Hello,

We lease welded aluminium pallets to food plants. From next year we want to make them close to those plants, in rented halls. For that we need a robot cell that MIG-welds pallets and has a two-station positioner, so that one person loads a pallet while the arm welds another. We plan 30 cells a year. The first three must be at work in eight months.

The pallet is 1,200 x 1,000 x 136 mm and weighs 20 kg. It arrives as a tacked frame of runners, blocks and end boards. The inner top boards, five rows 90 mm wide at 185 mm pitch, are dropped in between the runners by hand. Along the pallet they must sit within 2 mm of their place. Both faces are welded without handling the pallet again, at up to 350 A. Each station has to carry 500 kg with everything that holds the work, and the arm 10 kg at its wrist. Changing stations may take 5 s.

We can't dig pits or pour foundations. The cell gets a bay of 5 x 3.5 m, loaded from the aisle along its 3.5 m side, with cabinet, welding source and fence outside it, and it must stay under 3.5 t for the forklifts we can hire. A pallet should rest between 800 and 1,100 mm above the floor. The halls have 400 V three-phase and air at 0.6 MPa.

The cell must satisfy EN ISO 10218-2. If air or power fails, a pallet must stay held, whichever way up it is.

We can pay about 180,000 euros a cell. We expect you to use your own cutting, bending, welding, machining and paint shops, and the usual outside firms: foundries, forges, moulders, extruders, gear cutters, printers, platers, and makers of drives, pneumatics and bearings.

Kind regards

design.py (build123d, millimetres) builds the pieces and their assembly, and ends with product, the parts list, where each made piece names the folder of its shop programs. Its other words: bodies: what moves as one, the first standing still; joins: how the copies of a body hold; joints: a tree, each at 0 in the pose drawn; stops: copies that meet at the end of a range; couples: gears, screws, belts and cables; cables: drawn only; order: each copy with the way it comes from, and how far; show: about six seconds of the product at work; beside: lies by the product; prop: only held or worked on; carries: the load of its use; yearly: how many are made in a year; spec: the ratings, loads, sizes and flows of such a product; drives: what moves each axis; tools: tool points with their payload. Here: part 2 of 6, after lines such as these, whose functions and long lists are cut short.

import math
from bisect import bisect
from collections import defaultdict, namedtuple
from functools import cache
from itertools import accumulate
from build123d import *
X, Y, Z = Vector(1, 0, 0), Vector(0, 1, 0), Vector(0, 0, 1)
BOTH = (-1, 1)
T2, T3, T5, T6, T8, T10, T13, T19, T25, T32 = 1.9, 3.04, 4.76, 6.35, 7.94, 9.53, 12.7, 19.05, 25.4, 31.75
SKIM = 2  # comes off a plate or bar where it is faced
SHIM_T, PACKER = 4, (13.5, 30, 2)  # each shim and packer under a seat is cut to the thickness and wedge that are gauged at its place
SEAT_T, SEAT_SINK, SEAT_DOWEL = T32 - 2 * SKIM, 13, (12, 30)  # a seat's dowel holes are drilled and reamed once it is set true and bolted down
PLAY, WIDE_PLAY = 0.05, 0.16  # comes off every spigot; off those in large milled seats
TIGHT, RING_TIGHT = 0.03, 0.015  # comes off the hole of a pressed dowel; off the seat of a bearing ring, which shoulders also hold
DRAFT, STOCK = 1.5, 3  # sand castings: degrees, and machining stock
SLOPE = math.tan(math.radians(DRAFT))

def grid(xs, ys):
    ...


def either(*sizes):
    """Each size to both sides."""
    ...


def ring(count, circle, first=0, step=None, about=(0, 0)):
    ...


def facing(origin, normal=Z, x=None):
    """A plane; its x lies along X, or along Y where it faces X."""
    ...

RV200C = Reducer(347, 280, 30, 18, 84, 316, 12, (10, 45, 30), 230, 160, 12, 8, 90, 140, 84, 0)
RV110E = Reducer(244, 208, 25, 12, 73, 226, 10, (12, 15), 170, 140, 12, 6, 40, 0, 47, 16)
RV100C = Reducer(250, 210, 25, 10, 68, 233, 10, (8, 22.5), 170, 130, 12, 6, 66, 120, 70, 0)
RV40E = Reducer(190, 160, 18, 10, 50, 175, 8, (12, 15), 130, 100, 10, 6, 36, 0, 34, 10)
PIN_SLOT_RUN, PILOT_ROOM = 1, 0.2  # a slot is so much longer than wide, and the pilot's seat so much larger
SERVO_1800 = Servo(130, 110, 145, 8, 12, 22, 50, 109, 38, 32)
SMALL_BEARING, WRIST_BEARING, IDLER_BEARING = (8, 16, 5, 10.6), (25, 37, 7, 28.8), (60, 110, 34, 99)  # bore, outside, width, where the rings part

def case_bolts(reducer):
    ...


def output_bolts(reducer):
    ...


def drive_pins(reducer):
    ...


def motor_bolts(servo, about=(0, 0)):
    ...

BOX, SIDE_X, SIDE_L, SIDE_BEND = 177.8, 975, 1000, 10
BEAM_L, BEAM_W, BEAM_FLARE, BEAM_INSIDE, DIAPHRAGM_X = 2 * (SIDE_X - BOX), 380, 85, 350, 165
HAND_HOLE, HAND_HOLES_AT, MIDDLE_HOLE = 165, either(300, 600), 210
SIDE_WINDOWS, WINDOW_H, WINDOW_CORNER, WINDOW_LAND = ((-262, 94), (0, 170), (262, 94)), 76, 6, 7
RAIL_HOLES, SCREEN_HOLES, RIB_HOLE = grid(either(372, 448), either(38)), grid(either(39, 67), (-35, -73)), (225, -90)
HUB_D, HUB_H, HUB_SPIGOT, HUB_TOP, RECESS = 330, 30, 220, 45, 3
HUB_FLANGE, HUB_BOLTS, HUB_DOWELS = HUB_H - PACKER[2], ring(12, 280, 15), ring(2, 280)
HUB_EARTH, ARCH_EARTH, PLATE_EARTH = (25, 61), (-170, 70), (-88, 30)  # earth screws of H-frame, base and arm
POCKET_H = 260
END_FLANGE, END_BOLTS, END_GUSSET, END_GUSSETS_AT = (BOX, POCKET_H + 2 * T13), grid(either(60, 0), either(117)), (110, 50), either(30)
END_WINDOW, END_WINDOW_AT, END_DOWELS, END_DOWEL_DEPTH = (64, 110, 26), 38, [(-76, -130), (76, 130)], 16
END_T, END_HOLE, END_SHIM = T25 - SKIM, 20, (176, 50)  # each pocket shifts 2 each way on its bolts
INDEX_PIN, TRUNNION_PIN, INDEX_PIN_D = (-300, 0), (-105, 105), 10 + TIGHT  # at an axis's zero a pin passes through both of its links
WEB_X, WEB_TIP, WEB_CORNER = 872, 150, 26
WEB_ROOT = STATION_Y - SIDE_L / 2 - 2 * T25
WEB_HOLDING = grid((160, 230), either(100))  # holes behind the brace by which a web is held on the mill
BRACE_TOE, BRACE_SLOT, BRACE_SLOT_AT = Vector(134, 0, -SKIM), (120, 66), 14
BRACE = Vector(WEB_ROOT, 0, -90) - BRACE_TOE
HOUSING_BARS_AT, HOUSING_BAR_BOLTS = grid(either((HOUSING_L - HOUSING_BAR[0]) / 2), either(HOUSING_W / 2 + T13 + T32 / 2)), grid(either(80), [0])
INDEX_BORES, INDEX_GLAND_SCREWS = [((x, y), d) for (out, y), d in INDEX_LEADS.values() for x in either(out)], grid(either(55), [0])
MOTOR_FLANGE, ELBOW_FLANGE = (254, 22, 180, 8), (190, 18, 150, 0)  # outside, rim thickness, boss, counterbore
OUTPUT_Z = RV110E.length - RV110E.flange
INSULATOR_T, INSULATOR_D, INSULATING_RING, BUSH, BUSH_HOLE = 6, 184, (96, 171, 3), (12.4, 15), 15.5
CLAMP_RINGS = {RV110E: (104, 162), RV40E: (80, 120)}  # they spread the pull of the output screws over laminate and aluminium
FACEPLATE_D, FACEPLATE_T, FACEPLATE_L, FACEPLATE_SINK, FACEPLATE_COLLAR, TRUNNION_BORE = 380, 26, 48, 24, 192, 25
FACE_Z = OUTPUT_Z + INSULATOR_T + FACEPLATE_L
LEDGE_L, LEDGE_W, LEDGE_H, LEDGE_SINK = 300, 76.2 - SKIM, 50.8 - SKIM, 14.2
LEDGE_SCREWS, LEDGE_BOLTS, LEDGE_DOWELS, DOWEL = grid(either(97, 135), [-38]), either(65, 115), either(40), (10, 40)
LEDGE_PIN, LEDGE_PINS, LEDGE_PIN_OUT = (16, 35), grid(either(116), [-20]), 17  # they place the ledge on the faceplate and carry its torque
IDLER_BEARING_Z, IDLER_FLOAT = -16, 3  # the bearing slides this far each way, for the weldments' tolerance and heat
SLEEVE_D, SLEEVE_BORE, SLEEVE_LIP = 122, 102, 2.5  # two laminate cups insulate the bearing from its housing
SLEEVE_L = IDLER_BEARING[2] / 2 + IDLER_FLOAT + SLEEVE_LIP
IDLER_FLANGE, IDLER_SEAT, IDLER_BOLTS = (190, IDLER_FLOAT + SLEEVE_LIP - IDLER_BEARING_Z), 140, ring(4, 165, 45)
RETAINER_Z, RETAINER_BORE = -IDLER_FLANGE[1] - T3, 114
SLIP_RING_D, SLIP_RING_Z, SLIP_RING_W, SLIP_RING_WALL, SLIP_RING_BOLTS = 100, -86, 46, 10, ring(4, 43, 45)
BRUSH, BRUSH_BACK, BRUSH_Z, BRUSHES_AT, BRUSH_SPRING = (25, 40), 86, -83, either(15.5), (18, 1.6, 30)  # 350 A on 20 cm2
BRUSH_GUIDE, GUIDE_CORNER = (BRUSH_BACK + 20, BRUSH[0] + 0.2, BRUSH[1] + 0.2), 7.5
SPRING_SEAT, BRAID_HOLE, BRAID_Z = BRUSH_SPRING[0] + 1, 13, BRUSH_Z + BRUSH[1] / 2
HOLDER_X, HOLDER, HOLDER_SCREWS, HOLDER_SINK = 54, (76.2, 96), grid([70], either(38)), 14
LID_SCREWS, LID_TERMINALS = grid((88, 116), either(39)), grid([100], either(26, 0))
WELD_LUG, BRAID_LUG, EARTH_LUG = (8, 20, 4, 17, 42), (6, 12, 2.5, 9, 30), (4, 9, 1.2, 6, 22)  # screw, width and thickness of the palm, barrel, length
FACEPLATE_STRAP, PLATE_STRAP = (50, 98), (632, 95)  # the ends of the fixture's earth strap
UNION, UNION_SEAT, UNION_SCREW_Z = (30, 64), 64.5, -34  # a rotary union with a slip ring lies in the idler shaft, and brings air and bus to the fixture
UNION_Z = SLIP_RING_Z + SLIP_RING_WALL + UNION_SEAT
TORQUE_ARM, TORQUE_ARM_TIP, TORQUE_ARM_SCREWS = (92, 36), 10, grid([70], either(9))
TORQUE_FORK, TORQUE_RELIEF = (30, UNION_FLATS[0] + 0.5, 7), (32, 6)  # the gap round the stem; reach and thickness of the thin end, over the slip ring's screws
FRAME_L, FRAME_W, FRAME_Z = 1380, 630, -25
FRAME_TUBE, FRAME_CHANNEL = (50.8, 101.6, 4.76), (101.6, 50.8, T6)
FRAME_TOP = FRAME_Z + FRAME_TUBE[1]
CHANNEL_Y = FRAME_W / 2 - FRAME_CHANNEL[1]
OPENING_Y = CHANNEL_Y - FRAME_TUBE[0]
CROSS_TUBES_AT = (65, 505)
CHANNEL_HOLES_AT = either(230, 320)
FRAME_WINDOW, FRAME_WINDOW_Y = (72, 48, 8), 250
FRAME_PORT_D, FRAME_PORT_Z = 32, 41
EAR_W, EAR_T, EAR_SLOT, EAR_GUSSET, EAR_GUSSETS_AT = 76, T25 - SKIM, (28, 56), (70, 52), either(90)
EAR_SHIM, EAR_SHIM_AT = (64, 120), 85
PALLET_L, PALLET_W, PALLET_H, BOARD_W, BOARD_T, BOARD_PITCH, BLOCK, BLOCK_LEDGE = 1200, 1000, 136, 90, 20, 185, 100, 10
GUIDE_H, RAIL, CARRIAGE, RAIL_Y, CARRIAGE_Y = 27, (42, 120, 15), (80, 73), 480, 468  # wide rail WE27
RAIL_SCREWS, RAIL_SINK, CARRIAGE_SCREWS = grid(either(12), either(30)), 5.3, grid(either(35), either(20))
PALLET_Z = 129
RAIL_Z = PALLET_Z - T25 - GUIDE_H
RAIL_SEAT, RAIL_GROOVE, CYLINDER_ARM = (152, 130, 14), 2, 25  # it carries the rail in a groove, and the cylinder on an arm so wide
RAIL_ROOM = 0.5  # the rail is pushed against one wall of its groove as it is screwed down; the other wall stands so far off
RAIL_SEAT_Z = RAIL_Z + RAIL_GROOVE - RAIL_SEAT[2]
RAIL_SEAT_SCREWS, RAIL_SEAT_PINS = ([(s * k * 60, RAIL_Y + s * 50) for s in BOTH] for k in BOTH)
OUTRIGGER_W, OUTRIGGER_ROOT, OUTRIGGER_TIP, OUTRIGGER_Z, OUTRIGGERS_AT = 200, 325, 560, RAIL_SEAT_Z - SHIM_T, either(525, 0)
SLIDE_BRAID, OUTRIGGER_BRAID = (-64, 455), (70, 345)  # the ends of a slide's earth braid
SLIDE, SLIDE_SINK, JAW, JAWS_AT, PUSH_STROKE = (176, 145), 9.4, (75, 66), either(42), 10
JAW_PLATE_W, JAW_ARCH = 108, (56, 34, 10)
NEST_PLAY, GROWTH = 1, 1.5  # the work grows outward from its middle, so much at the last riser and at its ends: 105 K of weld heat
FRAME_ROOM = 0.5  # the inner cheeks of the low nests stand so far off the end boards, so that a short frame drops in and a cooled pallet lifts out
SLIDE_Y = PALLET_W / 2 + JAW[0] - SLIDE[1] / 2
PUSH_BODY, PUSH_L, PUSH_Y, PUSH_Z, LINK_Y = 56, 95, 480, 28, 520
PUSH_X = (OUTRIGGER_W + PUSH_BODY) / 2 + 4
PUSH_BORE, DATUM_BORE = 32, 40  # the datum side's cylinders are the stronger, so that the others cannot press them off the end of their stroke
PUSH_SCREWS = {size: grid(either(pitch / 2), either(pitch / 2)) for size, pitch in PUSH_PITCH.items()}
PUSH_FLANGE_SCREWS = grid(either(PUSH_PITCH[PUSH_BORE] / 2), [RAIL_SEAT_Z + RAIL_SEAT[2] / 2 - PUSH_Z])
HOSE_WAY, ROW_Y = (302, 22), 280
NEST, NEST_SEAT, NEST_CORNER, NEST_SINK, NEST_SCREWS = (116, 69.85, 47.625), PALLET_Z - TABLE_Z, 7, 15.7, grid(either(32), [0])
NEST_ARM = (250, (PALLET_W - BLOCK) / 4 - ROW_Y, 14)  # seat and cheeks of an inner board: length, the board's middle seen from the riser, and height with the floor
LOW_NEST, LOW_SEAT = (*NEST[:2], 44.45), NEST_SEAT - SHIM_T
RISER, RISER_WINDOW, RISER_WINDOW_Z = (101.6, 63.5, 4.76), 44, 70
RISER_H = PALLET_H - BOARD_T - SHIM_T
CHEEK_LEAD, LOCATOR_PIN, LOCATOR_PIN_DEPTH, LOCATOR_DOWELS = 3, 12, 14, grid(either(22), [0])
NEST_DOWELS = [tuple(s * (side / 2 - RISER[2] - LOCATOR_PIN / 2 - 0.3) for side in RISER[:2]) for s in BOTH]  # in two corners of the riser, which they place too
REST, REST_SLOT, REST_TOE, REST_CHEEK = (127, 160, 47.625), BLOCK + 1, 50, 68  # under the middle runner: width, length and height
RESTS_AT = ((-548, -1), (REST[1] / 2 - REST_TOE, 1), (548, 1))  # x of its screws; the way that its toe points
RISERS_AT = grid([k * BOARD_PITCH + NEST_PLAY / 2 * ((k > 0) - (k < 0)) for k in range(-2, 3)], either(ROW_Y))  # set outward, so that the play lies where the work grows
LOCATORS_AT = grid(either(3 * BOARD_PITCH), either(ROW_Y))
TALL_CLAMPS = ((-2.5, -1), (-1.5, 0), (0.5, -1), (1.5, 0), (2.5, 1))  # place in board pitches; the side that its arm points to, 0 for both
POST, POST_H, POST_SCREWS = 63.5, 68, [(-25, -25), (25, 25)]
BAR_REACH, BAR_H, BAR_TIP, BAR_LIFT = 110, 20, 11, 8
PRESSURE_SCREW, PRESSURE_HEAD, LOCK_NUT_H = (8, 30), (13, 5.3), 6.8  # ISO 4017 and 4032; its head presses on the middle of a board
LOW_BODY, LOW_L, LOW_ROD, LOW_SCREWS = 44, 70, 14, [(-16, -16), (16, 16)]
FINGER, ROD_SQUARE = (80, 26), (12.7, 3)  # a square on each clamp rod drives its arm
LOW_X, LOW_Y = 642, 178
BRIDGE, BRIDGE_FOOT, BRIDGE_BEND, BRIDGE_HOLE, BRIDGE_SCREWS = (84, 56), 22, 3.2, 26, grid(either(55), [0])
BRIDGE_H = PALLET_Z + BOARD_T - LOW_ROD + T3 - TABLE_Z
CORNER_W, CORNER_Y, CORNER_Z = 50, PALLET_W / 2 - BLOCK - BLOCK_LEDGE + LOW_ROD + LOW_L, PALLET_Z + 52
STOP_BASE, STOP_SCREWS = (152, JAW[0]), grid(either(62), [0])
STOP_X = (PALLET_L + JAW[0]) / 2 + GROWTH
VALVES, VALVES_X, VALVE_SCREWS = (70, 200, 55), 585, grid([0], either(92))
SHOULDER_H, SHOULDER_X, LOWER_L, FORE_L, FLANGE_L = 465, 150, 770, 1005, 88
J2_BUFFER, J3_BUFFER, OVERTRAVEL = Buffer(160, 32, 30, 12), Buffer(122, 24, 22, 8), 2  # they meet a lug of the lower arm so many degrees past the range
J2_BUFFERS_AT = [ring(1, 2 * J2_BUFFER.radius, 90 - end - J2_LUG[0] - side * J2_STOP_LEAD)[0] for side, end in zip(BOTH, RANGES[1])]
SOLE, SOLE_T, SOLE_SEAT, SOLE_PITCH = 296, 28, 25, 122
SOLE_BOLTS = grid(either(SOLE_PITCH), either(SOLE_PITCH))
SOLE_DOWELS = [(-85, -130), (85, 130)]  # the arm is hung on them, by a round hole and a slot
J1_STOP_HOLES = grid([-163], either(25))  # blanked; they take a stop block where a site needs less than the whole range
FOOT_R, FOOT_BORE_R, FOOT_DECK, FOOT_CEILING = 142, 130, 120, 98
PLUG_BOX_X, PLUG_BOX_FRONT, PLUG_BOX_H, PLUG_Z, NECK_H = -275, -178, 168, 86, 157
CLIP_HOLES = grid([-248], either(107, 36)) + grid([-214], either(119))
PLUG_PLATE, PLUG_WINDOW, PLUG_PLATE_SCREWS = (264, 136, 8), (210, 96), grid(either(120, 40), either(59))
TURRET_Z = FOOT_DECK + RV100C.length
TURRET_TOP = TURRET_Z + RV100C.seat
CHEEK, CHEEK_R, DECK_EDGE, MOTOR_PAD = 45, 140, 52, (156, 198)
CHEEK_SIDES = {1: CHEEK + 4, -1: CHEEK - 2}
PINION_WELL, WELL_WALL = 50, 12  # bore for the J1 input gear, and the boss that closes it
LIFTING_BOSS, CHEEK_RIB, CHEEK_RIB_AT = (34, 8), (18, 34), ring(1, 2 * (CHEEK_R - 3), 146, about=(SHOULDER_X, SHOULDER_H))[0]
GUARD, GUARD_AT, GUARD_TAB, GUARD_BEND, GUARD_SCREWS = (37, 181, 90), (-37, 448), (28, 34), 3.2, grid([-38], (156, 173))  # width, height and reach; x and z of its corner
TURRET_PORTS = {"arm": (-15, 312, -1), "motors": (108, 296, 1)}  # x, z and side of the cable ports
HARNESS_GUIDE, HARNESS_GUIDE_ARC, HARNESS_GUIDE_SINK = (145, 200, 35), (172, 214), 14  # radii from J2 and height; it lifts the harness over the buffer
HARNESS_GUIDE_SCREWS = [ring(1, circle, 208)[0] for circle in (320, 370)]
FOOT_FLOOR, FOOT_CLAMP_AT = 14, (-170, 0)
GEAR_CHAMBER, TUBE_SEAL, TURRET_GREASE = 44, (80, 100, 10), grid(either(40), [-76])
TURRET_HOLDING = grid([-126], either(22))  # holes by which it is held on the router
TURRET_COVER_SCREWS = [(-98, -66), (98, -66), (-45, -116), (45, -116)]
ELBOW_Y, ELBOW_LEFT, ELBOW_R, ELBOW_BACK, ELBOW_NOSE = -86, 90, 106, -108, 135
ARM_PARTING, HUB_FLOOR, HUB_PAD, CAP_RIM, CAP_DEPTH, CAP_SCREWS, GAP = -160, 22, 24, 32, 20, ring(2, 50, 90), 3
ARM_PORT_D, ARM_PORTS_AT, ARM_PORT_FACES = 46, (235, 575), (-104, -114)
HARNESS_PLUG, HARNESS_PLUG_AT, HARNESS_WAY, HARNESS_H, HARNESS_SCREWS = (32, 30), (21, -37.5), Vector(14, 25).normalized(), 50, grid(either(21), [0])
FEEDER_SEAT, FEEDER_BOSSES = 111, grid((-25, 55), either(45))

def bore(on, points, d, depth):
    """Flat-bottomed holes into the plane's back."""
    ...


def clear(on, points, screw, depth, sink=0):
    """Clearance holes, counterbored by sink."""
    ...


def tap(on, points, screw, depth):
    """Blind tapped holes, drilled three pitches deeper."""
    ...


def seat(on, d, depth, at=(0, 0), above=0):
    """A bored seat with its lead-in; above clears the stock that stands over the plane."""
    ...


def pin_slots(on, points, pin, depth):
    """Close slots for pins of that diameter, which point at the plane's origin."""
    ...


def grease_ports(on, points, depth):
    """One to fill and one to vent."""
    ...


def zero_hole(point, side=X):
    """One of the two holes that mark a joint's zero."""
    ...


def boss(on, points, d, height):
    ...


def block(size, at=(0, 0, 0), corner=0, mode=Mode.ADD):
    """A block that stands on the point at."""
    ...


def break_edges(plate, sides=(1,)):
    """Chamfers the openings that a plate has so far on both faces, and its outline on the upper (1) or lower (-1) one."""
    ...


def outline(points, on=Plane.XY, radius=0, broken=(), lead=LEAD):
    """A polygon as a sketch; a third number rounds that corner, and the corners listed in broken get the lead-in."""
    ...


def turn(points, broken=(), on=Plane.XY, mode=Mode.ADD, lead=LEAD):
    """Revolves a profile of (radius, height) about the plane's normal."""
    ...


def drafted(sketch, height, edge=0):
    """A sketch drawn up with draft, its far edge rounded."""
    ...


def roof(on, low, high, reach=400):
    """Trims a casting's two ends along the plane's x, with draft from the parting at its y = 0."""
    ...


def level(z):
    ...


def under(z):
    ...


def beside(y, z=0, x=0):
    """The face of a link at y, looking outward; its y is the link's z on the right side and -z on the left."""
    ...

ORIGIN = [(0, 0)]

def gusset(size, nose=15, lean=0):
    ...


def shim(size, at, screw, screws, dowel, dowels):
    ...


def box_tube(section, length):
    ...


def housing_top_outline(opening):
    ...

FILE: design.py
def make_housing_top():
    face = level(SEAT_T)
    with BuildPart() as top:
        extrude(housing_top_outline(RV200C.pilot - 2 * SKIM), SEAT_T)
        seat(face, RV200C.pilot, T32)
        bore(face, case_bolts(RV200C), RV200C.screw, T32)
        bore(face, [INDEX_PIN], INDEX_PIN_D, T32)
        clear(face, spread(HOUSING_BARS_AT, HOUSING_BAR_BOLTS), 12, T32, SEAT_SINK)
        bore(face, HOUSING_BARS_AT, SEAT_DOWEL[0] - TIGHT, T32)
    return top.part


# ---- H-frame
def beam_plate():
    x, y = BEAM_L / 2, BEAM_W / 2
    half = [(x, -y - BEAM_FLARE), (x, y + BEAM_FLARE), (x - 10, y + BEAM_FLARE), (x - BEAM_FLARE, y), (BEAM_FLARE - x, y), (10 - x, y + BEAM_FLARE)]
    return outline(half + [(-a, -b) for a, b in half])


def make_beam_top():
    with BuildPart() as top:
        extrude(beam_plate(), T10)
        bore(level(T10), grid(HAND_HOLES_AT, [0]), HAND_HOLE, T10)
        bore(level(T10), ORIGIN, MIDDLE_HOLE, T10)
        break_edges(top, BOTH)
    return top.part


def make_beam_bottom():
    with BuildPart() as bottom:
        extrude(beam_plate(), T10)
        bore(level(T10), ORIGIN, HUB_SPIGOT + 1, T10)
        break_edges(bottom, BOTH)
        bore(level(T10), [INDEX_PIN], INDEX_PIN_D, T10)
        clear(level(T10), HUB_BOLTS, 12, T10)
        bore(level(T10), HUB_DOWELS, SEAT_DOWEL[0] - TIGHT, T10)
    return bottom.part


def make_hub_doubler():
    with BuildPart() as plate:  # inside the beam, between its webs and diaphragms
        block((2 * DIAPHRAGM_X, BEAM_INSIDE, T19), corner=20)
        bore(level(T19), ORIGIN, HUB_SPIGOT + 20, T19)
        bore(level(T19), HUB_BOLTS, 12, T19)
        clear(level(T19), HUB_DOWELS, SEAT_DOWEL[0], T19)
    return plate.part


def make_beam_web():
    with BuildPart() as web:
        block((BEAM_L, BOX - 2 * T10, T10))
    return web.part


def make_diaphragm():
    with BuildPart() as web:
        with BuildSketch():
            Rectangle(BEAM_INSIDE, BOX - 2 * T10)
            SlotOverall(170, 90, mode=Mode.SUBTRACT)
        extrude(amount=T10)
    return web.part


def make_beam_hub():
    inside, pilot, rim, spigot = RV200C.bore / 2, RV200C.out / 2, HUB_D / 2, HUB_SPIGOT / 2
    with BuildPart() as hub:
        turn([(inside, RECESS), (pilot, RECESS), (pilot, 0), (rim, 0), (rim, HUB_FLANGE), (spigot, HUB_FLANGE), (spigot, HUB_TOP), (inside, HUB_TOP)], (2, 3, 6, 7))
        clear(level(HUB_TOP), output_bolts(RV200C), RV200C.out_screw, HUB_TOP)
        clear(under(0), HUB_BOLTS, 12, HUB_FLANGE, SEAT_SINK)
        bore(under(0), HUB_DOWELS, SEAT_DOWEL[0] - TIGHT, HUB_FLANGE)
        tap(level(HUB_TOP), [HUB_EARTH], EARTH_LUG[0], 8)
        tap(level(HUB_TOP), INDEX_GLAND_SCREWS, 6, 12)
    return hub.part


def window_screws(width, height=WINDOW_H):
    return grid(either(width / 2 + WINDOW_LAND), either(height / 2 + WINDOW_LAND))


def make_side_arm():
    half, leg = BOX / 2, BOX - T8
    channel = [(-half, leg), (-half, 0, SIDE_BEND + T8), (half, 0, SIDE_BEND + T8), (half, leg), (half - T8, leg), (half - T8, T8, SIDE_BEND), (T8 - half, T8, SIDE_BEND), (T8 - half, leg)]
    with BuildPart() as arm:
        extrude(outline(channel, Plane.YZ), SIDE_L / 2, both=True)
        for x, width in SIDE_WINDOWS:
            block((width, WINDOW_H, T8), (x, 0, 0), WINDOW_CORNER, Mode.SUBTRACT)
        break_edges(arm, ())
        for x, width in SIDE_WINDOWS:
            bore(facing((x, 0, T8)), window_screws(width), 5, T8)
        bore(level(T8), RAIL_HOLES, 10, T8)  # for the bow rail
        bore(beside(half), SCREEN_HOLES, 8, T8)  # for the arc screen
    return arm.part


def make_side_arm_back():
    with BuildPart() as back:
        with BuildSketch():
            Rectangle(SIDE_L, BOX)
            SlotOverall(260, 110, mode=Mode.SUBTRACT)  # cable way
        extrude(amount=T8)
    return back.part


def end_flange(hole, dowel_depth):
    with BuildPart() as flange:
        block((*END_FLANGE, END_T))
        block((*END_WINDOW[:2], END_T), (END_WINDOW_AT, 0, 0), END_WINDOW[2], Mode.SUBTRACT)
        bore(level(END_T), END_BOLTS, hole, END_T)
        bore(level(dowel_depth), END_DOWELS, DOWEL[0] - TIGHT, dowel_depth)
    return flange.part


def make_arm_flange():
    return end_flange(END_HOLE, END_T)


def make_pocket_flange():
    return end_flange(16, END_DOWEL_DEPTH + 1.5)


def make_pocket_shim():
    """One under each row of bolts. The pocket is shifted and shimmed until a test bar passes both seats of the station; only then are the flanges drilled and reamed for their dowels."""
    row = [p for p in END_BOLTS if p[1] > 0]
    return shim(END_SHIM, (0, row[0][1]), 16, row, DOWEL[0], END_DOWELS[1:])


def make_arm_gusset():
    return gusset(END_GUSSET, 8)


def pocket_web(d, flange, bolts):
    half, back = POCKET_H / 2, level(T25 - SKIM)
    corners = [(WEB_ROOT, -half), (WEB_ROOT, half), (WEB_CORNER - WEB_TIP, half), (-WEB_TIP, half - WEB_CORNER), (-WEB_TIP, WEB_CORNER - half), (WEB_CORNER - WEB_TIP, -half)]
    with BuildPart() as web:
        extrude(outline(corners, level(-SKIM)), T25)
        bore(under(-SKIM), ORIGIN, flange + 2, SKIM)
        seat(under(0), d, T25)
        bore(back, bolts, 10, T25)
        clear(back, WEB_HOLDING, 6, T25)
    return web.part


def make_drive_web():
    with BuildPart() as web:
        add(pocket_web(RV110E.pilot, RV110E.d, case_bolts(RV110E)))
        bore(level(T25 - SKIM), [TRUNNION_PIN], INDEX_PIN_D, T25)
    return web.part


def make_idler_web():
    return pocket_web(IDLER_SEAT, IDLER_FLANGE[0], IDLER_BOLTS)


def make_pocket_rib():
    out, tip = WEB_X - SIDE_X, WEB_CORNER + 10 - WEB_TIP
    with BuildPart() as rib:
        extrude(outline([(WEB_ROOT, out), (WEB_ROOT, out + BOX), (WEB_ROOT - 40, out + BOX), (tip, T25), (tip, -20), (WEB_ROOT - 100, out)]), T13 / 2, both=True)
        break_edges(rib, BOTH)
        bore(level(T13 / 2), [RIB_HOLE], 10, T13)  # for the pocket's cover
    return rib.part


def make_pocket_brace():
    with BuildPart() as brace:
        with BuildSketch():
            Rectangle(BRACE.length, POCKET_H)
            with Locations((0, BRACE_SLOT_AT)):
                SlotOverall(*BRACE_SLOT, mode=Mode.SUBTRACT)
        extrude(amount=T6)
    return brace.part


def make_window_cover():
    width = SIDE_WINDOWS[1][1]
    with BuildPart() as cover:
        block((width + 30, WINDOW_H + 30, T2), corner=4)
        clear(level(T2), window_screws(width), 5, T2)
    return cover.part


# ---- Trunnions
def flange_ports(size):
    return grid([0], either(size[2] / 2 - 13))


def motor_flange(size, reducer, servo):
    outside, rim, spigot, floor = size[0] / 2, -size[1], (size[2] - WIDE_PLAY) / 2, -reducer.back - 1
    with BuildPart() as flange:
        turn([(reducer.pilot / 2, 0), (outside, 0), (outside, rim), (spigot, rim), (spigot, -reducer.seat), (servo.pilot / 2, -reducer.seat), (servo.pilot / 2, floor), (reducer.pilot / 2, floor)],
             (0, 1, 2, 4, 5))
        clear(under(rim), case_bolts(reducer), reducer.screw, size[1], size[3])
        tap(under(-reducer.seat), motor_bolts(servo), servo.screw, 15)
        grease_ports(under(-reducer.seat), flange_ports(size), reducer.seat)
    return flange.part


def make_motor_flange():
    return motor_flange(MOTOR_FLANGE, RV110E, SERVO_1800)


def make_insulator():
    pilot, guide, top = RV110E.out / 2, (RV110E.out + PILOT_ROOM) / 2, INSULATOR_T + RECESS
    with BuildPart() as disc:  # guides the faceplate onto its pins and, with the screws' bushes, keeps the weld current out of the reducer
        turn([(25, 0), (pilot, 0), (pilot, -RECESS), (INSULATOR_D / 2, -RECESS), (INSULATOR_D / 2, top), (guide, top), (guide, INSULATOR_T), (25, INSULATOR_T)], (2, 5))
        bore(level(INSULATOR_T), output_bolts(RV110E), BUSH_HOLE, INSULATOR_T)
        bore(level(INSULATOR_T), drive_pins(RV110E), RV110E.pin + 0.5, INSULATOR_T)
    return disc.part


def make_insulating_ring():
    with BuildPart() as washer:
        add(make_ring(*INSULATING_RING))
        bore(level(INSULATING_RING[2]), output_bolts(RV110E), BUSH_HOLE, INSULATING_RING[2])
    return washer.part


def clamp_ring(reducer):
    with BuildPart() as washer:
        add(make_ring(*CLAMP_RINGS[reducer], T6))
        clear(level(T6), output_bolts(reducer), reducer.out_screw, T6)
    return washer.part


def make_clamp_ring():
    return clamp_ring(RV110E)


def make_elbow_clamp_ring():
    return clamp_ring(RV40E)


def make_faceplate():
    hub, back, floor = (RV110E.out - PLAY) / 2, FACEPLATE_L - FACEPLATE_T, FACEPLATE_L - FACEPLATE_SINK
    collar, rim, well = FACEPLATE_COLLAR / 2, FACEPLATE_D / 2, INSULATING_RING[1] / 2 + 0.5
    with BuildPart() as plate:
        turn([(TRUNNION_BORE / 2, 0), (hub, 0), (hub, 2 * RECESS), (collar, 2 * RECESS), (collar, back), (rim, back), (rim, FACEPLATE_L), (well, FACEPLATE_L), (well, floor),
              (TRUNNION_BORE / 2, floor)], (1, 3, 5, 6, 7))
        bore(level(floor), output_bolts(RV110E), BUSH_HOLE, floor)
        pin_slots(level(floor), drive_pins(RV110E), RV110E.pin, floor)
        bore(level(FACEPLATE_L), LEDGE_SCREWS, 12, FACEPLATE_L)
        bore(level(FACEPLATE_L), LEDGE_PINS, LEDGE_PIN[0] - TIGHT, FACEPLATE_T)
        bore(level(FACEPLATE_L), [FACEPLATE_STRAP], WELD_LUG[0], FACEPLATE_T)
        bore(level(FACEPLATE_L), [TRUNNION_PIN], INDEX_PIN_D, FACEPLATE_T)
    return plate.part


def make_ledge():
    top = facing((0, -SHIM_T, LEDGE_W / 2), Y)
    with BuildPart() as ledge:  # its back and top are milled square
        block((LEDGE_L, LEDGE_H, LEDGE_W), (0, -SHIM_T - LEDGE_H / 2, 0))
        clear(level(LEDGE_W), LEDGE_SCREWS, 12, LEDGE_W, LEDGE_SINK)
        bore(level(LEDGE_PIN_OUT + 2), LEDGE_PINS, LEDGE_PIN[0] + TIGHT, LEDGE_PIN_OUT + 2)
        bore(top, grid(LEDGE_BOLTS, [0]), 16, LEDGE_H)
        bore(top, grid(LEDGE_DOWELS, [0]), DOWEL[0] - TIGHT, LEDGE_H)
    return ledge.part


def make_idler_housing():
    cups, body, lip = SLEEVE_D / 2, (IDLER_SEAT - WIDE_PLAY) / 2, RETAINER_BORE / 2
    rim, back = IDLER_FLANGE[0] / 2, -IDLER_FLANGE[1]
    floor = back + 2 * SLEEVE_L
    with BuildPart() as housing:
        turn([(cups, back), (rim, back), (rim, 0), (body, 0), (body, floor + 3), (lip, floor + 3), (lip, floor), (cups, floor)], (0, 1, 4))
        clear(level(0), IDLER_BOLTS, 10, -back)
        bore(level(0), HOLDER_SCREWS, 6, -back)
    return housing.part


def make_bearing_sleeve():
    race, outside = (IDLER_BEARING[1] + PLAY) / 2, (SLEEVE_D - PLAY) / 2
    with BuildPart() as cup:
        turn([(SLEEVE_BORE / 2, 0), (outside, 0), (outside, SLEEVE_L), (race, SLEEVE_L), (race, SLEEVE_LIP), (SLEEVE_BORE / 2, SLEEVE_LIP)], (1, 2, 3))
    return cup.part


def make_bearing_retainer():
    with BuildPart() as retainer:
        boss(Plane.XY, ORIGIN, IDLER_FLANGE[0], T3)
        bore(level(T3), ORIGIN, RETAINER_BORE, T3)
        clear(level(T3), IDLER_BOLTS, 10, T3)
        clear(level(T3), HOLDER_SCREWS, 6, T3)
    return retainer.part


def make_idler_shaft():
    end, journal, shoulder = SLIP_RING_Z + SLIP_RING_WALL, IDLER_BEARING[0] / 2, IDLER_BEARING_Z + IDLER_BEARING[2]
    rim, pilot, face, union = INSULATOR_D / 2, RV110E.out / 2, OUTPUT_Z + INSULATOR_T, UNION[0] / 2
    with BuildPart() as shaft:  # its bare face takes the weld current from the faceplate
        turn([(union, end), (journal - 1 - PLAY / 2, end), (journal - 1 - PLAY / 2, IDLER_BEARING_Z + 1), (journal, IDLER_BEARING_Z + 2), (journal, shoulder), (journal + 6, shoulder),
              (journal + 6, face - 18), (rim, face - 18), (rim, face + RECESS), (pilot, face + RECESS), (pilot, face), (TRUNNION_BORE / 2, face), (TRUNNION_BORE / 2, UNION_Z), (union, UNION_Z)],
             (0, 1, 7, 8, 9))
        bore(level(face), output_bolts(RV110E), RV110E.out_screw, 18)
        tap(under(end), SLIP_RING_BOLTS, 6, 13)
        bore(facing((journal, 0, UNION_SCREW_Z), X), ORIGIN, 5, journal)
    return shaft.part

def make_slip_ring():
    inside, floor, end = IDLER_BEARING[0] / 2 - 1, SLIP_RING_Z + SLIP_RING_WALL, IDLER_BEARING_Z - 0.1
    with BuildPart() as hub:  # its floor is screwed tight on the shaft's bare end; its sleeve keeps the bearing's inner ring on
        turn([(TRUNNION_BORE / 2, SLIP_RING_Z), (SLIP_RING_D / 2, SLIP_RING_Z), (SLIP_RING_D / 2, SLIP_RING_Z + SLIP_RING_W), (inside + 7, SLIP_RING_Z + SLIP_RING_W), (inside + 7, end),
              (inside, end), (inside, floor), (TRUNNION_BORE / 2, floor)], (1, 2, 5))
        clear(level(floor), SLIP_RING_BOLTS, 6, SLIP_RING_WALL)
    return hub.part


def make_brush_holder():
    height = RETAINER_Z - BRUSH_Z
    with BuildPart() as holder:  # its own screws lie deep in it, clear of the brushes, the lid and the lid's screws
        block((*HOLDER, height), (HOLDER_X + HOLDER[0] / 2, 0, 0))
        for y in BRUSHES_AT:
            block(BRUSH_GUIDE, (BRUSH_GUIDE[0] / 2, y, 0), GUIDE_CORNER, Mode.SUBTRACT)
        back = facing((HOLDER_X + HOLDER[0], 0, BRAID_Z - BRUSH_Z), X)
        bore(back, grid(BRUSHES_AT, [0]), BRAID_HOLE, HOLDER[0] / 2)
        bore(facing((BRUSH_BACK, 0, BRAID_Z - BRUSH_Z), -X), grid(BRUSHES_AT, [0]), SPRING_SEAT, BRUSH_SPRING[2])
        clear(under(0), HOLDER_SCREWS, 6, height, HOLDER_SINK)
        tap(under(0), LID_SCREWS, 5, 15)
    return holder.part


def make_brush_lid():
    with BuildPart() as lid:  # also the bar that joins both braids to the return cable
        block((*HOLDER, T13), (HOLDER_X + HOLDER[0] / 2, 0, 0))
        clear(level(T13), LID_SCREWS, 5, T13)
        bore(level(T13), LID_TERMINALS[::2], BRAID_LUG[0], T13)
        bore(level(T13), [LID_TERMINALS[1]], WELD_LUG[0], T13)
        bore(level(T13), TORQUE_ARM_SCREWS, 5, T13)
    return lid.part


def make_torque_arm():
    reach, thin = TORQUE_RELIEF
    with BuildPart() as arm:  # keeps the union's stem from turning and lets it float with the shaft; laminate, so that no weld current passes the union
        block((*TORQUE_ARM, T10), (TORQUE_ARM[0] / 2 - TORQUE_ARM_TIP, 0, 0))
        block((2 * reach, TORQUE_ARM[1], T10), (0, 0, thin), mode=Mode.SUBTRACT)
        block((*TORQUE_FORK[:2], thin), corner=TORQUE_FORK[2], mode=Mode.SUBTRACT)
        clear(level(T10), TORQUE_ARM_SCREWS, 5, T10)
    return arm.part


def make_brush_spring():
    outside, wire, length = BRUSH_SPRING
    with BuildPart() as spring:
        boss(Plane.XY, ORIGIN, outside, length)
        bore(level(length), ORIGIN, outside - 2 * wire, length)
    return spring.part


# ---- Fixture
def make_frame_end():
    with BuildPart() as end:
        with BuildSketch():
            with Locations((0, (FRAME_Z + FRAME_TOP) / 2)):
                Rectangle(FRAME_W, FRAME_TUBE[1])
                with Locations(*grid(either(FRAME_WINDOW_Y), [0])):
                    RectangleRounded(*FRAME_WINDOW, mode=Mode.SUBTRACT)
            with Locations((0, FRAME_PORT_Z)):
                Circle(FRAME_PORT_D / 2, mode=Mode.SUBTRACT)  # air and signals from the idler shaft
        extrude(amount=T13)
        break_edges(end, BOTH)
    return end.part


def make_frame_tube():
    return box_tube(FRAME_TUBE, FRAME_L - 2 * T13)


def make_frame_cross_tube():
    with BuildPart() as tube:
        add(box_tube(FRAME_TUBE, 2 * OPENING_Y))
        bore(facing((0, -FRAME_TUBE[1] / 2, OPENING_Y), -Y), ORIGIN, 9, FRAME_TUBE[2])  # vent
    return tube.part


def make_frame_channel():
    height, leg, wall = FRAME_CHANNEL
    with BuildPart() as channel:
        block((FRAME_L - 2 * T13, height, leg))
        block((FRAME_L, height - 2 * wall, leg), (0, 0, wall), mode=Mode.SUBTRACT)
        bore(level(wall), grid(CHANNEL_HOLES_AT, [0]), 25, wall)
    return channel.part


def make_frame_ear():
    row = WEB_X - FACE_Z - LEDGE_W / 2 - FRAME_L / 2
    with BuildPart() as ear:
        block((EAR_W, LEDGE_L, EAR_T), (EAR_W / 2, 0, 0))
        block((2 * EAR_SLOT[1], EAR_SLOT[0], EAR_T), (EAR_W, 0, 0), 10, Mode.SUBTRACT)  # hose way
        clear(level(EAR_T), grid([row], LEDGE_BOLTS), 16, EAR_T)
        bore(level(EAR_T), grid([row], LEDGE_DOWELS), DOWEL[0] + TIGHT, EAR_T)
    return ear.part


def make_ear_shim():
    """Two under each ear, gauged with the frame hung level over both ledges, so that its bolts strain neither reducer nor idler."""
    return shim(EAR_SHIM, (0, EAR_SHIM_AT), 16, grid([0], LEDGE_BOLTS[2:]), DOWEL[0], grid([0], LEDGE_DOWELS[1:]))


def make_ear_gusset():
    return gusset(EAR_GUSSET, 10)


def spread(places, points):
    return [(x + dx, y + dy) for x, y in places for dx, dy in points]


def crosswise(points):
    return [(y, x) for x, y in points]


def make_tooling_plate():
    near, far = CROSS_TUBES_AT[0] + FRAME_TUBE[0] / 2 - 12, CROSS_TUBES_AT[1] - FRAME_TUBE[0] / 2 + 12
    lows, posts = grid(either(LOW_X), either(LOW_Y)), grid([k * BOARD_PITCH for k, _ in TALL_CLAMPS], either(ROW_Y))
    nests, rests, stops = RISERS_AT + LOCATORS_AT, [(x, 0) for x, _ in RESTS_AT], grid(either(STOP_X), [0])
    with BuildPart() as plate:
        with BuildSketch():
            RectangleRounded(FRAME_L - 10, FRAME_W, 5)
            with Locations(*grid(either((near + far) / 2), [0])):
                RectangleRounded(far - near, 2 * OPENING_Y + 24, 12, mode=Mode.SUBTRACT)
            with Locations(*lows):
                RectangleRounded(LOW_BODY + 6, LOW_BODY + 6, 5, mode=Mode.SUBTRACT)
        extrude(amount=T13)
        break_edges(plate, BOTH)
        bore(level(T13), spread(nests, NEST_SCREWS) + spread(rests, crosswise(NEST_SCREWS)) + spread(stops, crosswise(STOP_SCREWS)), 10, T13)
        bore(level(T13), spread(nests, NEST_DOWELS) + spread(rests, LOCATOR_DOWELS) + spread(stops, crosswise(LOCATOR_DOWELS)), LOCATOR_PIN - TIGHT, T13)
        bore(level(T13), [PLATE_STRAP], WELD_LUG[0], T13)
        bore(level(T13), spread(posts, POST_SCREWS) + spread(lows, crosswise(BRIDGE_SCREWS)) + spread([(VALVES_X, 0)], VALVE_SCREWS), 6, T13)
    return plate.part


def make_outrigger():
    half = OUTRIGGER_W / 2
    with BuildPart() as plate:
        extrude(outline([(-half, OUTRIGGER_ROOT), (half, OUTRIGGER_ROOT), (half, OUTRIGGER_TIP, 5), (-half, OUTRIGGER_TIP, 5)]), T13)
        bore(level(T13), RAIL_SEAT_SCREWS, 10, T13)
        bore(level(T13), RAIL_SEAT_PINS, SEAT_DOWEL[0] - TIGHT, T13)
        bore(level(T13), [OUTRIGGER_BRAID], WELD_LUG[0], T13)
    return plate.part


def make_outrigger_rib():
    root, low, high, top = CHANNEL_Y + FRAME_CHANNEL[2], FRAME_Z + FRAME_CHANNEL[2], FRAME_TOP - T13, OUTRIGGER_Z - T13
    with BuildPart() as rib:
        extrude(outline([(root, low), (FRAME_W / 2 + 45, low), (OUTRIGGER_TIP - 8, top - 18), (OUTRIGGER_TIP - 8, top), (OUTRIGGER_ROOT, top), (OUTRIGGER_ROOT, high, 5), (root, high)]), T13)
        bore(level(T13), [HOSE_WAY], 32, T13)
    return rib.part


def rail_seat_outline():
    half, near, far, tip, neck = RAIL_SEAT[0] / 2, RAIL_Y - RAIL_SEAT[1] / 2, RAIL_Y + RAIL_SEAT[1] / 2, PUSH_X + PUSH_BODY / 2, PUSH_Y - CYLINDER_ARM
    return outline([(-half, near), (half, near), (half, neck, 10), (tip, neck), (tip, PUSH_Y), (half, PUSH_Y, 10), (half, far), (-half, far)], radius=4)


def make_rail_seat():
    top = level(RAIL_SEAT[2])
    with BuildPart() as plate:
        extrude(rail_seat_outline(), RAIL_SEAT[2])
        block((RAIL[0] + RAIL_ROOM, RAIL_SEAT[1], RAIL_GROOVE), (-RAIL_ROOM / 2, RAIL_Y, RAIL_Z - RAIL_SEAT_Z), mode=Mode.SUBTRACT)
        bore(top, spread([(0, RAIL_Y)], RAIL_SCREWS), 4, RAIL_SEAT[2])
        clear(top, RAIL_SEAT_SCREWS, 12, RAIL_SEAT[2])  # for the collar bushes
        bore(top, RAIL_SEAT_PINS, SEAT_DOWEL[0] - TIGHT, RAIL_SEAT[2])
        tap(facing((PUSH_X, PUSH_Y, PUSH_Z - RAIL_SEAT_Z), Y, -X), PUSH_FLANGE_SCREWS, 6, 12)
    return plate.part


def make_rail_shim():
    return shim(RAIL_SEAT, (0, RAIL_Y), 12, RAIL_SEAT_SCREWS, SEAT_DOWEL[0], RAIL_SEAT_PINS)


def cylinder_flange(size):
    half, top = PUSH_BODY / 2, RAIL_SEAT_Z + RAIL_SEAT[2] - PUSH_Z
    with BuildPart() as flange:
        extrude(outline([(-half, -half), (half, -half), (half, top), (-half, top)], radius=5), T6)
        clear(level(T6), ORIGIN, 20, T6)
        clear(level(T6), PUSH_SCREWS[size] + PUSH_FLANGE_SCREWS, 6, T6)
    return flange.part


def make_cylinder_flange():
    return cylinder_flange(PUSH_BORE)


def make_datum_flange():
    return cylinder_flange(DATUM_BORE)


def make_riser():
    with BuildPart() as riser:
        add(box_tube(RISER, RISER_H))
        bore(facing((0, RISER[1] / 2, RISER_WINDOW_Z), Y), ORIGIN, RISER_WINDOW, RISER[2])
    return riser.part


def cradle(size, floor, slot, shift=0):
    """Cuts a block to a seat along Y between two cheeks, which lead the work in."""
    half, top = slot / 2, size[2]
    side = [(half, floor), (half, top - CHEEK_LEAD), (half + CHEEK_LEAD, top)]
    extrude(outline(side + [(-x, z) for x, z in side[::-1]], facing((shift, 0, 0), -Y)), size[1], both=True, mode=Mode.SUBTRACT)
    clear(level(floor), NEST_SCREWS, 10, floor, NEST_SINK)


def nest(size, floor, play, inner=0, arm=False):
    """An end board's play lies on the +x side, which is turned to the nearer end of the fixture; inner is its room on the other side.
    With arm, seat and cheeks reach along an inner board, about its middle."""
    half, top = size[1] / 2, size[2]
    length, middle, height = NEST_ARM
    with BuildPart() as saddle:
        extrude(outline([(-half, 0), (half, 0), (half, top, NEST_CORNER), (-half, top, NEST_CORNER)], Plane.YZ), size[0] / 2, both=True)
        if arm:
            block((size[0], length, height), (0, middle, top - height), 3)
        cradle((size[0], length, top), floor, BOARD_W + play + inner, (play - inner) / 2)
        bore(level(LOCATOR_PIN_DEPTH), NEST_DOWELS, LOCATOR_PIN + TIGHT, LOCATOR_PIN_DEPTH)
    return saddle.part


def make_nest():
    return nest(NEST, NEST_SEAT, NEST_PLAY / 2, NEST_PLAY / 2, arm=True)


def make_low_nest():
    return nest(LOW_NEST, LOW_SEAT, GROWTH, FRAME_ROOM)


def make_nest_shim():
    return shim(NEST, (0, 0), 10, NEST_SCREWS, LOCATOR_PIN, NEST_DOWELS)


def make_rest_shim():
    return shim(REST, (0, REST_TOE - REST[1] / 2), 10, NEST_SCREWS, LOCATOR_PIN, crosswise(LOCATOR_DOWELS))


def make_runner_rest():
    toe = REST[1] - REST_CHEEK
    with BuildPart() as rest:  # its toe is flat, for the end boards that meet the runner there
        block(REST, (0, REST_TOE - REST[1] / 2, 0))
        cradle(REST, LOW_SEAT, REST_SLOT)
        block((REST[0], toe, REST[2]), (0, REST_TOE - toe / 2, LOW_SEAT), mode=Mode.SUBTRACT)
        bore(level(LOCATOR_PIN_DEPTH), crosswise(LOCATOR_DOWELS), LOCATOR_PIN + TIGHT, LOCATOR_PIN_DEPTH)
    return rest.part


def make_clamp_post():
    with BuildPart() as post:
        block((POST, POST, POST_H))
        clear(level(POST_H), POST_SCREWS, 6, POST_H)
    return post.part


def pressure_points(double):
    return grid(either(BOARD_PITCH / 2) if double else [BOARD_PITCH / 2], [0])


def clamp_arm(double):
    arm, top = [(30, BAR_H, 60), (BAR_REACH - 30, BAR_TIP), (BAR_REACH, BAR_TIP, 4), (BAR_REACH, 0)], facing((0, BAR_H, 0), Y)
    tail = [(-x, *rest) for x, *rest in arm[::-1]] if double else [(-24, 0), (-24, BAR_H, 5)]
    with BuildPart() as bar:
        extrude(outline(arm + tail), T25 / 2, both=True)
        clear(top, ORIGIN, 8, BAR_H)
        bore(top, pressure_points(double), PRESSURE_SCREW[0], BAR_H)
        block((ROD_SQUARE[0], 2 * ROD_SQUARE[1], T25), (0, 0, -T25 / 2), mode=Mode.SUBTRACT)
    return bar.part


def make_clamp_bar():
    return clamp_arm(True)


def make_clamp_arm():
    return clamp_arm(False)


def make_clamp_finger():
    with BuildPart() as finger:
        block((*FINGER, T13), (FINGER[0] / 2 - 15, 0, 0), 6)
        clear(level(T13), ORIGIN, 8, T13)
        block((ROD_SQUARE[0], FINGER[1], ROD_SQUARE[1]), mode=Mode.SUBTRACT)
    return finger.part


def make_clamp_bridge():
    half, toe, inner, outer = BRIDGE[0] / 2, BRIDGE[0] / 2 + BRIDGE_FOOT, BRIDGE_BEND, BRIDGE_BEND + T3
    side = [(half, BRIDGE_H, outer), (half, T3, inner), (toe, T3), (toe, 0), (half - T3, 0, outer), (half - T3, BRIDGE_H - T3, inner)]
    with BuildPart() as bridge:
        extrude(outline(side + [(-x, *rest) for x, *rest in side[::-1]], Plane.XZ), BRIDGE[1] / 2, both=True)
        bore(level(BRIDGE_H), ORIGIN, BRIDGE_HOLE, T3)
        clear(level(BRIDGE_H), LOW_SCREWS, 5, T3)
        clear(level(T3), BRIDGE_SCREWS, 6, T3)
    return bridge.part


def make_corner_plate():
    half, low = CORNER_W / 2, PALLET_Z - T25 - CORNER_Z
    with BuildPart() as plate:
        extrude(outline([(-half, low), (half, low), (half, half, 5), (-half, half, 5)]), T13)
        clear(level(T13), LOW_SCREWS, 5, T13)
    return plate.part


def make_pusher_slide():
    with BuildPart() as slide:
        block((*SLIDE, T25), corner=6)
        clear(facing((0, CARRIAGE_Y - SLIDE_Y, T25)), CARRIAGE_SCREWS, 6, T25, SLIDE_SINK)
        tap(facing((SLIDE_BRAID[0], SLIDE_BRAID[1] - SLIDE_Y, 0), -Z), ORIGIN, WELD_LUG[0], 14)
    return slide.part


def make_jaw():
    foot, height = JAW
    with BuildPart() as jaw:
        extrude(outline([(T10, 0), (foot, 0), (foot, 14), (38, height, 8), (T10, height)]), T13 / 2, both=True)
    return jaw.part


def make_jaw_plate():
    half, (width, height, corner) = JAW_PLATE_W / 2, JAW_ARCH
    with BuildPart() as plate:
        extrude(outline([(-half, 0), (half, 0), (half, JAW[1], 4), (-half, JAW[1], 4)]), T10)
        block((width, 2 * height, T10), corner=corner, mode=Mode.SUBTRACT)
    return plate.part


def make_pusher_link():
    far, near, low = PUSH_X + 17, PUSH_X - 17, PALLET_Z - T25
    with BuildPart() as link:
        extrude(outline([(far, PUSH_Z - 17, 8), (near, PUSH_Z - 17, 8), (near, low, 8), (SLIDE[0] / 2, low), (SLIDE[0] / 2, PALLET_Z - 2), (far, PALLET_Z - 2, 14)]), T13)
        clear(level(T13), [(PUSH_X, PUSH_Z)], 8, T13)
    return link.part


def make_stop_base():
    with BuildPart() as base:
        block((*STOP_BASE, T19), corner=6)
        clear(level(T19), STOP_SCREWS, 10, T19)
        bore(level(T19), LOCATOR_DOWELS, LOCATOR_PIN + TIGHT, T19)
    return base.part


# ---- Arm: each casting is its outer body, less its core, machined
PLUG_FACE = facing((PLUG_BOX_X, 0, PLUG_Z), -X)
J2_FACE = beside(-CHEEK, SHOULDER_H, SHOULDER_X)
HARNESS_GUIDE_SEAT = beside(-CHEEK_SIDES[-1], SHOULDER_H, SHOULDER_X)
FEEDER_FACE = facing((-FEEDER_SEAT, 0, 0), -X)
HARNESS_SEAT = facing((*HARNESS_PLUG_AT, ELBOW_BACK), -Z, Z.cross(HARNESS_WAY))


def rectangle(x0, x1, half, z, corner):
    return outline([(x0, -half), (x1, -half), (x1, half), (x0, half)], level(z), corner)


@cache
def foot_casting():
    rim = TURRET_Z - GAP
    with BuildPart() as casting:
        add(drafted(rectangle(PLUG_BOX_FRONT - 20, SOLE / 2, SOLE / 2, -STOCK, 22), SOLE_T + STOCK, 4))
        add(drafted(rectangle(PLUG_BOX_X - 6, PLUG_BOX_FRONT, SOLE / 2 - 2, -STOCK, 10), PLUG_BOX_H + STOCK, 5))
        add(drafted(rectangle(PLUG_BOX_FRONT - 40, -80, 88, -STOCK, 20), NECK_H + STOCK, 10))
        turn([(0, 0), (FOOT_R + 3, 0), (FOOT_R + 3 - rim * SLOPE, rim, 3), (0, rim)])
        turn([(0, FOOT_DECK + RECESS), (FOOT_BORE_R - 1, FOOT_DECK + RECESS, 8), (FOOT_BORE_R + 1, rim), (0, rim)], mode=Mode.SUBTRACT)
    return casting.part


@cache
def foot_core():
    window_top = PLUG_Z + PLUG_WINDOW[1] / 2
    with BuildPart() as core:
        add(drafted(rectangle(PLUG_BOX_X - 50, PLUG_BOX_X + 12, PLUG_WINDOW[0] / 2 + 14, -STOCK, 8), window_top + 10))
        add(foot_casting(), mode=Mode.SUBTRACT)
        turn([(0, -50), (118, -50), (122, -STOCK), (122, 14), (131, 26), (129, FOOT_CEILING - STOCK, 14), (0, FOOT_CEILING - STOCK)])
        block((110, 156, 72), (-160, 0, FOOT_FLOOR), 10)
        block((60, 146, PLUG_BOX_H - 38), (-182, 0, FOOT_FLOOR), 10)
        block((68, SOLE - 36, PLUG_BOX_H - 26), (PLUG_BOX_X + 50, 0, FOOT_FLOOR), 10)
        with BuildSketch(PLUG_FACE):
            RectangleRounded(*PLUG_WINDOW, 10)
        extrude(amount=20, both=True)
    return core.part


def make_arm_foot():
    with BuildPart() as foot:
        add(foot_casting())
        add(foot_core(), mode=Mode.SUBTRACT)
        split(bisect_by=Plane.XY)
        split(bisect_by=PLUG_FACE, keep=Keep.BOTTOM)
        seat(level(FOOT_DECK + RECESS), RV100C.out, RECESS)
        bore(under(FOOT_CEILING - STOCK), ORIGIN, RV100C.out_circle + CAP_RIM, STOCK)
        bore(level(FOOT_DECK), ORIGIN, RV100C.bore, FOOT_DECK - FOOT_CEILING)
        clear(level(FOOT_DECK), output_bolts(RV100C), RV100C.out_screw, FOOT_DECK - FOOT_CEILING)
        clear(level(SOLE_T), SOLE_BOLTS, 16, SOLE_T, SOLE_T - SOLE_SEAT)
        bore(level(SOLE_T), SOLE_DOWELS[:1], DOWEL[0] + TIGHT, SOLE_T)
        pin_slots(level(SOLE_T), SOLE_DOWELS[1:], DOWEL[0], SOLE_T)
        tap(PLUG_FACE, PLUG_PLATE_SCREWS, 5, 9)
        tap(level(PLUG_BOX_H), CLIP_HOLES, 5, 6)
        bore(level(NECK_H), J1_STOP_HOLES, 10, 20)
        bore(level(FOOT_FLOOR), [FOOT_CLAMP_AT], 8, FOOT_FLOOR)
        zero_hole((FOOT_R - 2, 0, TURRET_Z - 16))
    return foot.part


def cheek_outline(side):
    """The turret seen along J2, on the parting and facing that side."""
    with BuildSketch(Plane.XZ) as cheek:
        with BuildLine():
            hoop = CenterArc((SHOULDER_X, SHOULDER_H), CHEEK_R, -52, 206)
            Polyline(hoop @ 1, (-118, TURRET_TOP - 14), (122, TURRET_TOP - 14), hoop @ 0)
        make_face()
    face = cheek.sketch.faces()[0]
    return Sketch([face if face.normal_at().Y * side > 0 else -face])


@cache
def turret_casting():
    low, half, well = TURRET_Z - 8, MOTOR_PAD[0] / 2, PINION_WELL / 2 + WELL_WALL
    with BuildPart() as eye:
        turn([(0, -10), (LIFTING_BOSS[0] / 2, -10), (LIFTING_BOSS[0] / 2, 10), (0, 10)], on=facing((SHOULDER_X, 0, SHOULDER_H + CHEEK_R)))
        roof(facing((0, 0, 0), X, Z), SHOULDER_H, SHOULDER_H + CHEEK_R + LIFTING_BOSS[1])
    with BuildPart() as shelf:
        extrude(outline([(-half - 14, 0), (half + 14, 0), (half, MOTOR_PAD[1], 18), (-half, MOTOR_PAD[1], 18)], level(low)), TURRET_TOP + 8 - low)
        roof(facing((0, 0, 0), X, Z), TURRET_TOP - 30, SHOULDER_H)
    with BuildPart() as disc:
        turn([(0, low), (FOOT_R, low), (FOOT_R, TURRET_TOP + 8, 12), (0, TURRET_TOP + 8)], on=facing((0, 0, 0), Z, Y))
        add(shelf.part)
        extrude(outline([(-well - 12, 0), (well + 12, 0), (well, RV100C.offset + well, 30), (-well, RV100C.offset + well, 30)], level(low)), TURRET_TOP - low)
        roof(facing((0, 0, 0), X, Z), TURRET_Z - 6, TURRET_TOP + 7)
    with BuildPart() as casting:
        add(disc.part)
        for side, width in CHEEK_SIDES.items():
            add(drafted(cheek_outline(side), width))
        fillet(casting.faces().filter_by(Plane.XZ).filter_by(lambda f: f.center().Z > TURRET_TOP).edges().filter_by(lambda e: e.center().Z > TURRET_TOP + 12), 6)
        hub = facing((SHOULDER_X, 0, SHOULDER_H), -Y)
        turn([(0, 0), (MOTOR_FLANGE[0] / 2 + 3, 0), (MOTOR_FLANGE[0] / 2 + 1, CHEEK + STOCK), (0, CHEEK + STOCK)], on=hub)
        for at in J2_BUFFERS_AT:
            turn([(0, 20), (J2_BUFFER.d / 2 + 3, 20), (J2_BUFFER.d / 2 + 1, CHEEK + STOCK), (0, CHEEK + STOCK)], on=hub.shift_origin(hub.from_local_coords(at)))
        add(eye.part)
        bead, reach = CHEEK_RIB[0] / 2, CHEEK_RIB[1]
        turn([(0, -reach), (bead - 1.5, -reach, 4), (bead, 0), (bead - 1.5, reach, 4), (0, reach)], on=facing((CHEEK_RIB_AT[0], 0, CHEEK_RIB_AT[1]), Y))
        turn([(0, 60), (89, 60), (87, 0), (87.5, -10), (119, -10, 8), (121, -60), (0, -60)], on=hub, mode=Mode.SUBTRACT)
    return casting.part


@cache
def turret_core():
    with BuildPart() as core:  # gear chamber and cable way
        turn([(0, TURRET_Z - 50), (88, TURRET_Z - 47), (101, TURRET_Z - 20), (101, TURRET_Z + GEAR_CHAMBER, 6), (30, TURRET_Z + GEAR_CHAMBER), (30, TURRET_TOP + 30), (0, TURRET_TOP + 30)], on=facing((0, 0, 0), Z, Y))
        extrude(outline([(-92, TURRET_TOP + 8), (128, TURRET_TOP + 8), (178, 322), (80, 338), (0, 440)], Plane.XZ, 10), 32, both=True)
        for at in J2_BUFFERS_AT:
            turn([(0, 0), (18, 0), (13, 33, 5), (0, 33)], on=facing(J2_FACE.from_local_coords(at), Y), mode=Mode.SUBTRACT)
        for x, z, side in TURRET_PORTS.values():
            turn([(0, 0), (ARM_PORT_D / 2 + 0.5, 0), (ARM_PORT_D / 2 - 2, 80), (0, 80)], on=facing((x, 0, z), side * Y))
    return core.part

def make_turret():
    with BuildPart() as turret:
        add(turret_casting())
        add(turret_core(), mode=Mode.SUBTRACT)
        split(bisect_by=level(TURRET_Z))
        for side in BOTH:
            block((400, 200, 10), (0, side * (DECK_EDGE + 100), TURRET_TOP), mode=Mode.SUBTRACT)
        seat(under(TURRET_Z), RV100C.pilot, RV100C.back + 1)
        tap(under(TURRET_Z), case_bolts(RV100C), RV100C.screw, 23)
        seat(under(TURRET_Z + GEAR_CHAMBER), *TUBE_SEAL[1:])
        bore(under(TURRET_Z + GEAR_CHAMBER), ORIGIN, TUBE_SEAL[0] + 6, TUBE_SEAL[2] + 3)
        grease_ports(level(TURRET_TOP), TURRET_GREASE, RV100C.seat - GEAR_CHAMBER)
        seat(level(TURRET_TOP), SERVO_1800.pilot, 6, (0, RV100C.offset))
        bore(level(TURRET_TOP), [(0, RV100C.offset)], PINION_WELL, RV100C.seat - 8)
        tap(level(TURRET_TOP), motor_bolts(SERVO_1800, (0, RV100C.offset)), 8, 16)
        tap(level(TURRET_TOP), TURRET_COVER_SCREWS, 5, 12)
        tap(beside(CHEEK_SIDES[1], *GUARD_AT[::-1]), GUARD_SCREWS, 5, 11)
        clear(under(TURRET_Z), TURRET_HOLDING, 6, RV100C.seat + 8)
        bore(J2_FACE.offset(STOCK), ORIGIN, 2 * CHEEK_R, STOCK)
        seat(J2_FACE, MOTOR_FLANGE[2], RV110E.seat - MOTOR_FLANGE[1] + 2)
        tap(J2_FACE, case_bolts(RV110E), RV110E.screw, 26)
        bore(J2_FACE.offset(STOCK), J2_BUFFERS_AT, J2_BUFFER.d + 12, STOCK)
        tap(J2_FACE, J2_BUFFERS_AT, J2_BUFFER.screw, 21)
        bore(HARNESS_GUIDE_SEAT, HARNESS_GUIDE_SCREWS, 5, 16)
        tap(level(SHOULDER_H + CHEEK_R + LIFTING_BOSS[1]), [(SHOULDER_X, 0)], 12, 26)  # for the lifting eye
        zero_hole((FOOT_R, 0, TURRET_Z + 14))
        zero_hole((SHOULDER_X + CHEEK_R - 1, -25, SHOULDER_H))
    return turret.part


def make_turret_cover():
    with BuildPart() as cover:
        with BuildSketch() as shape:
            Circle(FOOT_R - 8)
            with Locations((0, -CHEEK - 10)):
                Rectangle(220, FOOT_R, align=(Align.CENTER, Align.MAX), mode=Mode.INTERSECT)
            fillet(shape.vertices(), 5)
        extrude(amount=T2)
        clear(level(T2), TURRET_COVER_SCREWS, 5, T2)
    return cover.part


def sector(inside, outside, first, last):
    with BuildSketch() as shape:
        Circle(outside)
        Circle(inside, mode=Mode.SUBTRACT)
        Polygon((0, 0), *ring(2, 4 * outside, first, last - first), align=None, mode=Mode.INTERSECT)
    return shape.sketch


def make_harness_guide():
    inside, outside, height = HARNESS_GUIDE
    x, y = J2_BUFFERS_AT[0]
    room = J2_BUFFER.d / 2 + 3
    with BuildPart() as guide:  # its finger fences off the track in which the arm's lug meets the buffer
        with BuildSketch() as plan:
            add(sector(inside, outside, *HARNESS_GUIDE_ARC))
            add(sector(J2_BUFFER.radius - room, J2_BUFFER.radius + room, HARNESS_GUIDE_ARC[0] - 5, math.degrees(math.atan2(y, x)) % 360), mode=Mode.SUBTRACT)
            with Locations((x, y)):
                Circle(room, mode=Mode.SUBTRACT)
            fillet(plan.vertices().sort_by_distance(Vector(x, y).normalized() * (J2_BUFFER.radius + room))[1:], 8)
        extrude(amount=height)
        fillet(guide.faces().sort_by(Axis.Z)[-1].edges(), 6)
        clear(level(height), HARNESS_GUIDE_SCREWS, 5, height, HARNESS_GUIDE_SINK)
    return guide.part


def guard_outline(start):
    """The leg that lies on the turret's cheek, with the tab for its screws."""
    half, end = GUARD[0] / 2, GUARD[1]
    return outline([(-half, start), (half, start), (half, end, 3), (-half - GUARD_TAB[0], end, 3), (-half - GUARD_TAB[0], end - GUARD_TAB[1], 3), (-half, end - GUARD_TAB[1], 3)])


def make_motor_guard():
    setback = GUARD_BEND + T3
    with BuildPart() as guard:  # reaches over the J1 encoder
        extrude(guard_outline(2 * setback), T3)
        extrude(outline([(2 * setback, 0), (0, 0, setback), (0, GUARD[2]), (T3, GUARD[2]), (T3, T3, GUARD_BEND), (2 * setback, T3)], Plane.YZ), GUARD[0] / 2, both=True)
        clear(level(T3), GUARD_SCREWS, 5, T3)
    return guard.part


ALONG_ARM = Plane((0, 0, 0), x_dir=Z, z_dir=-Y)
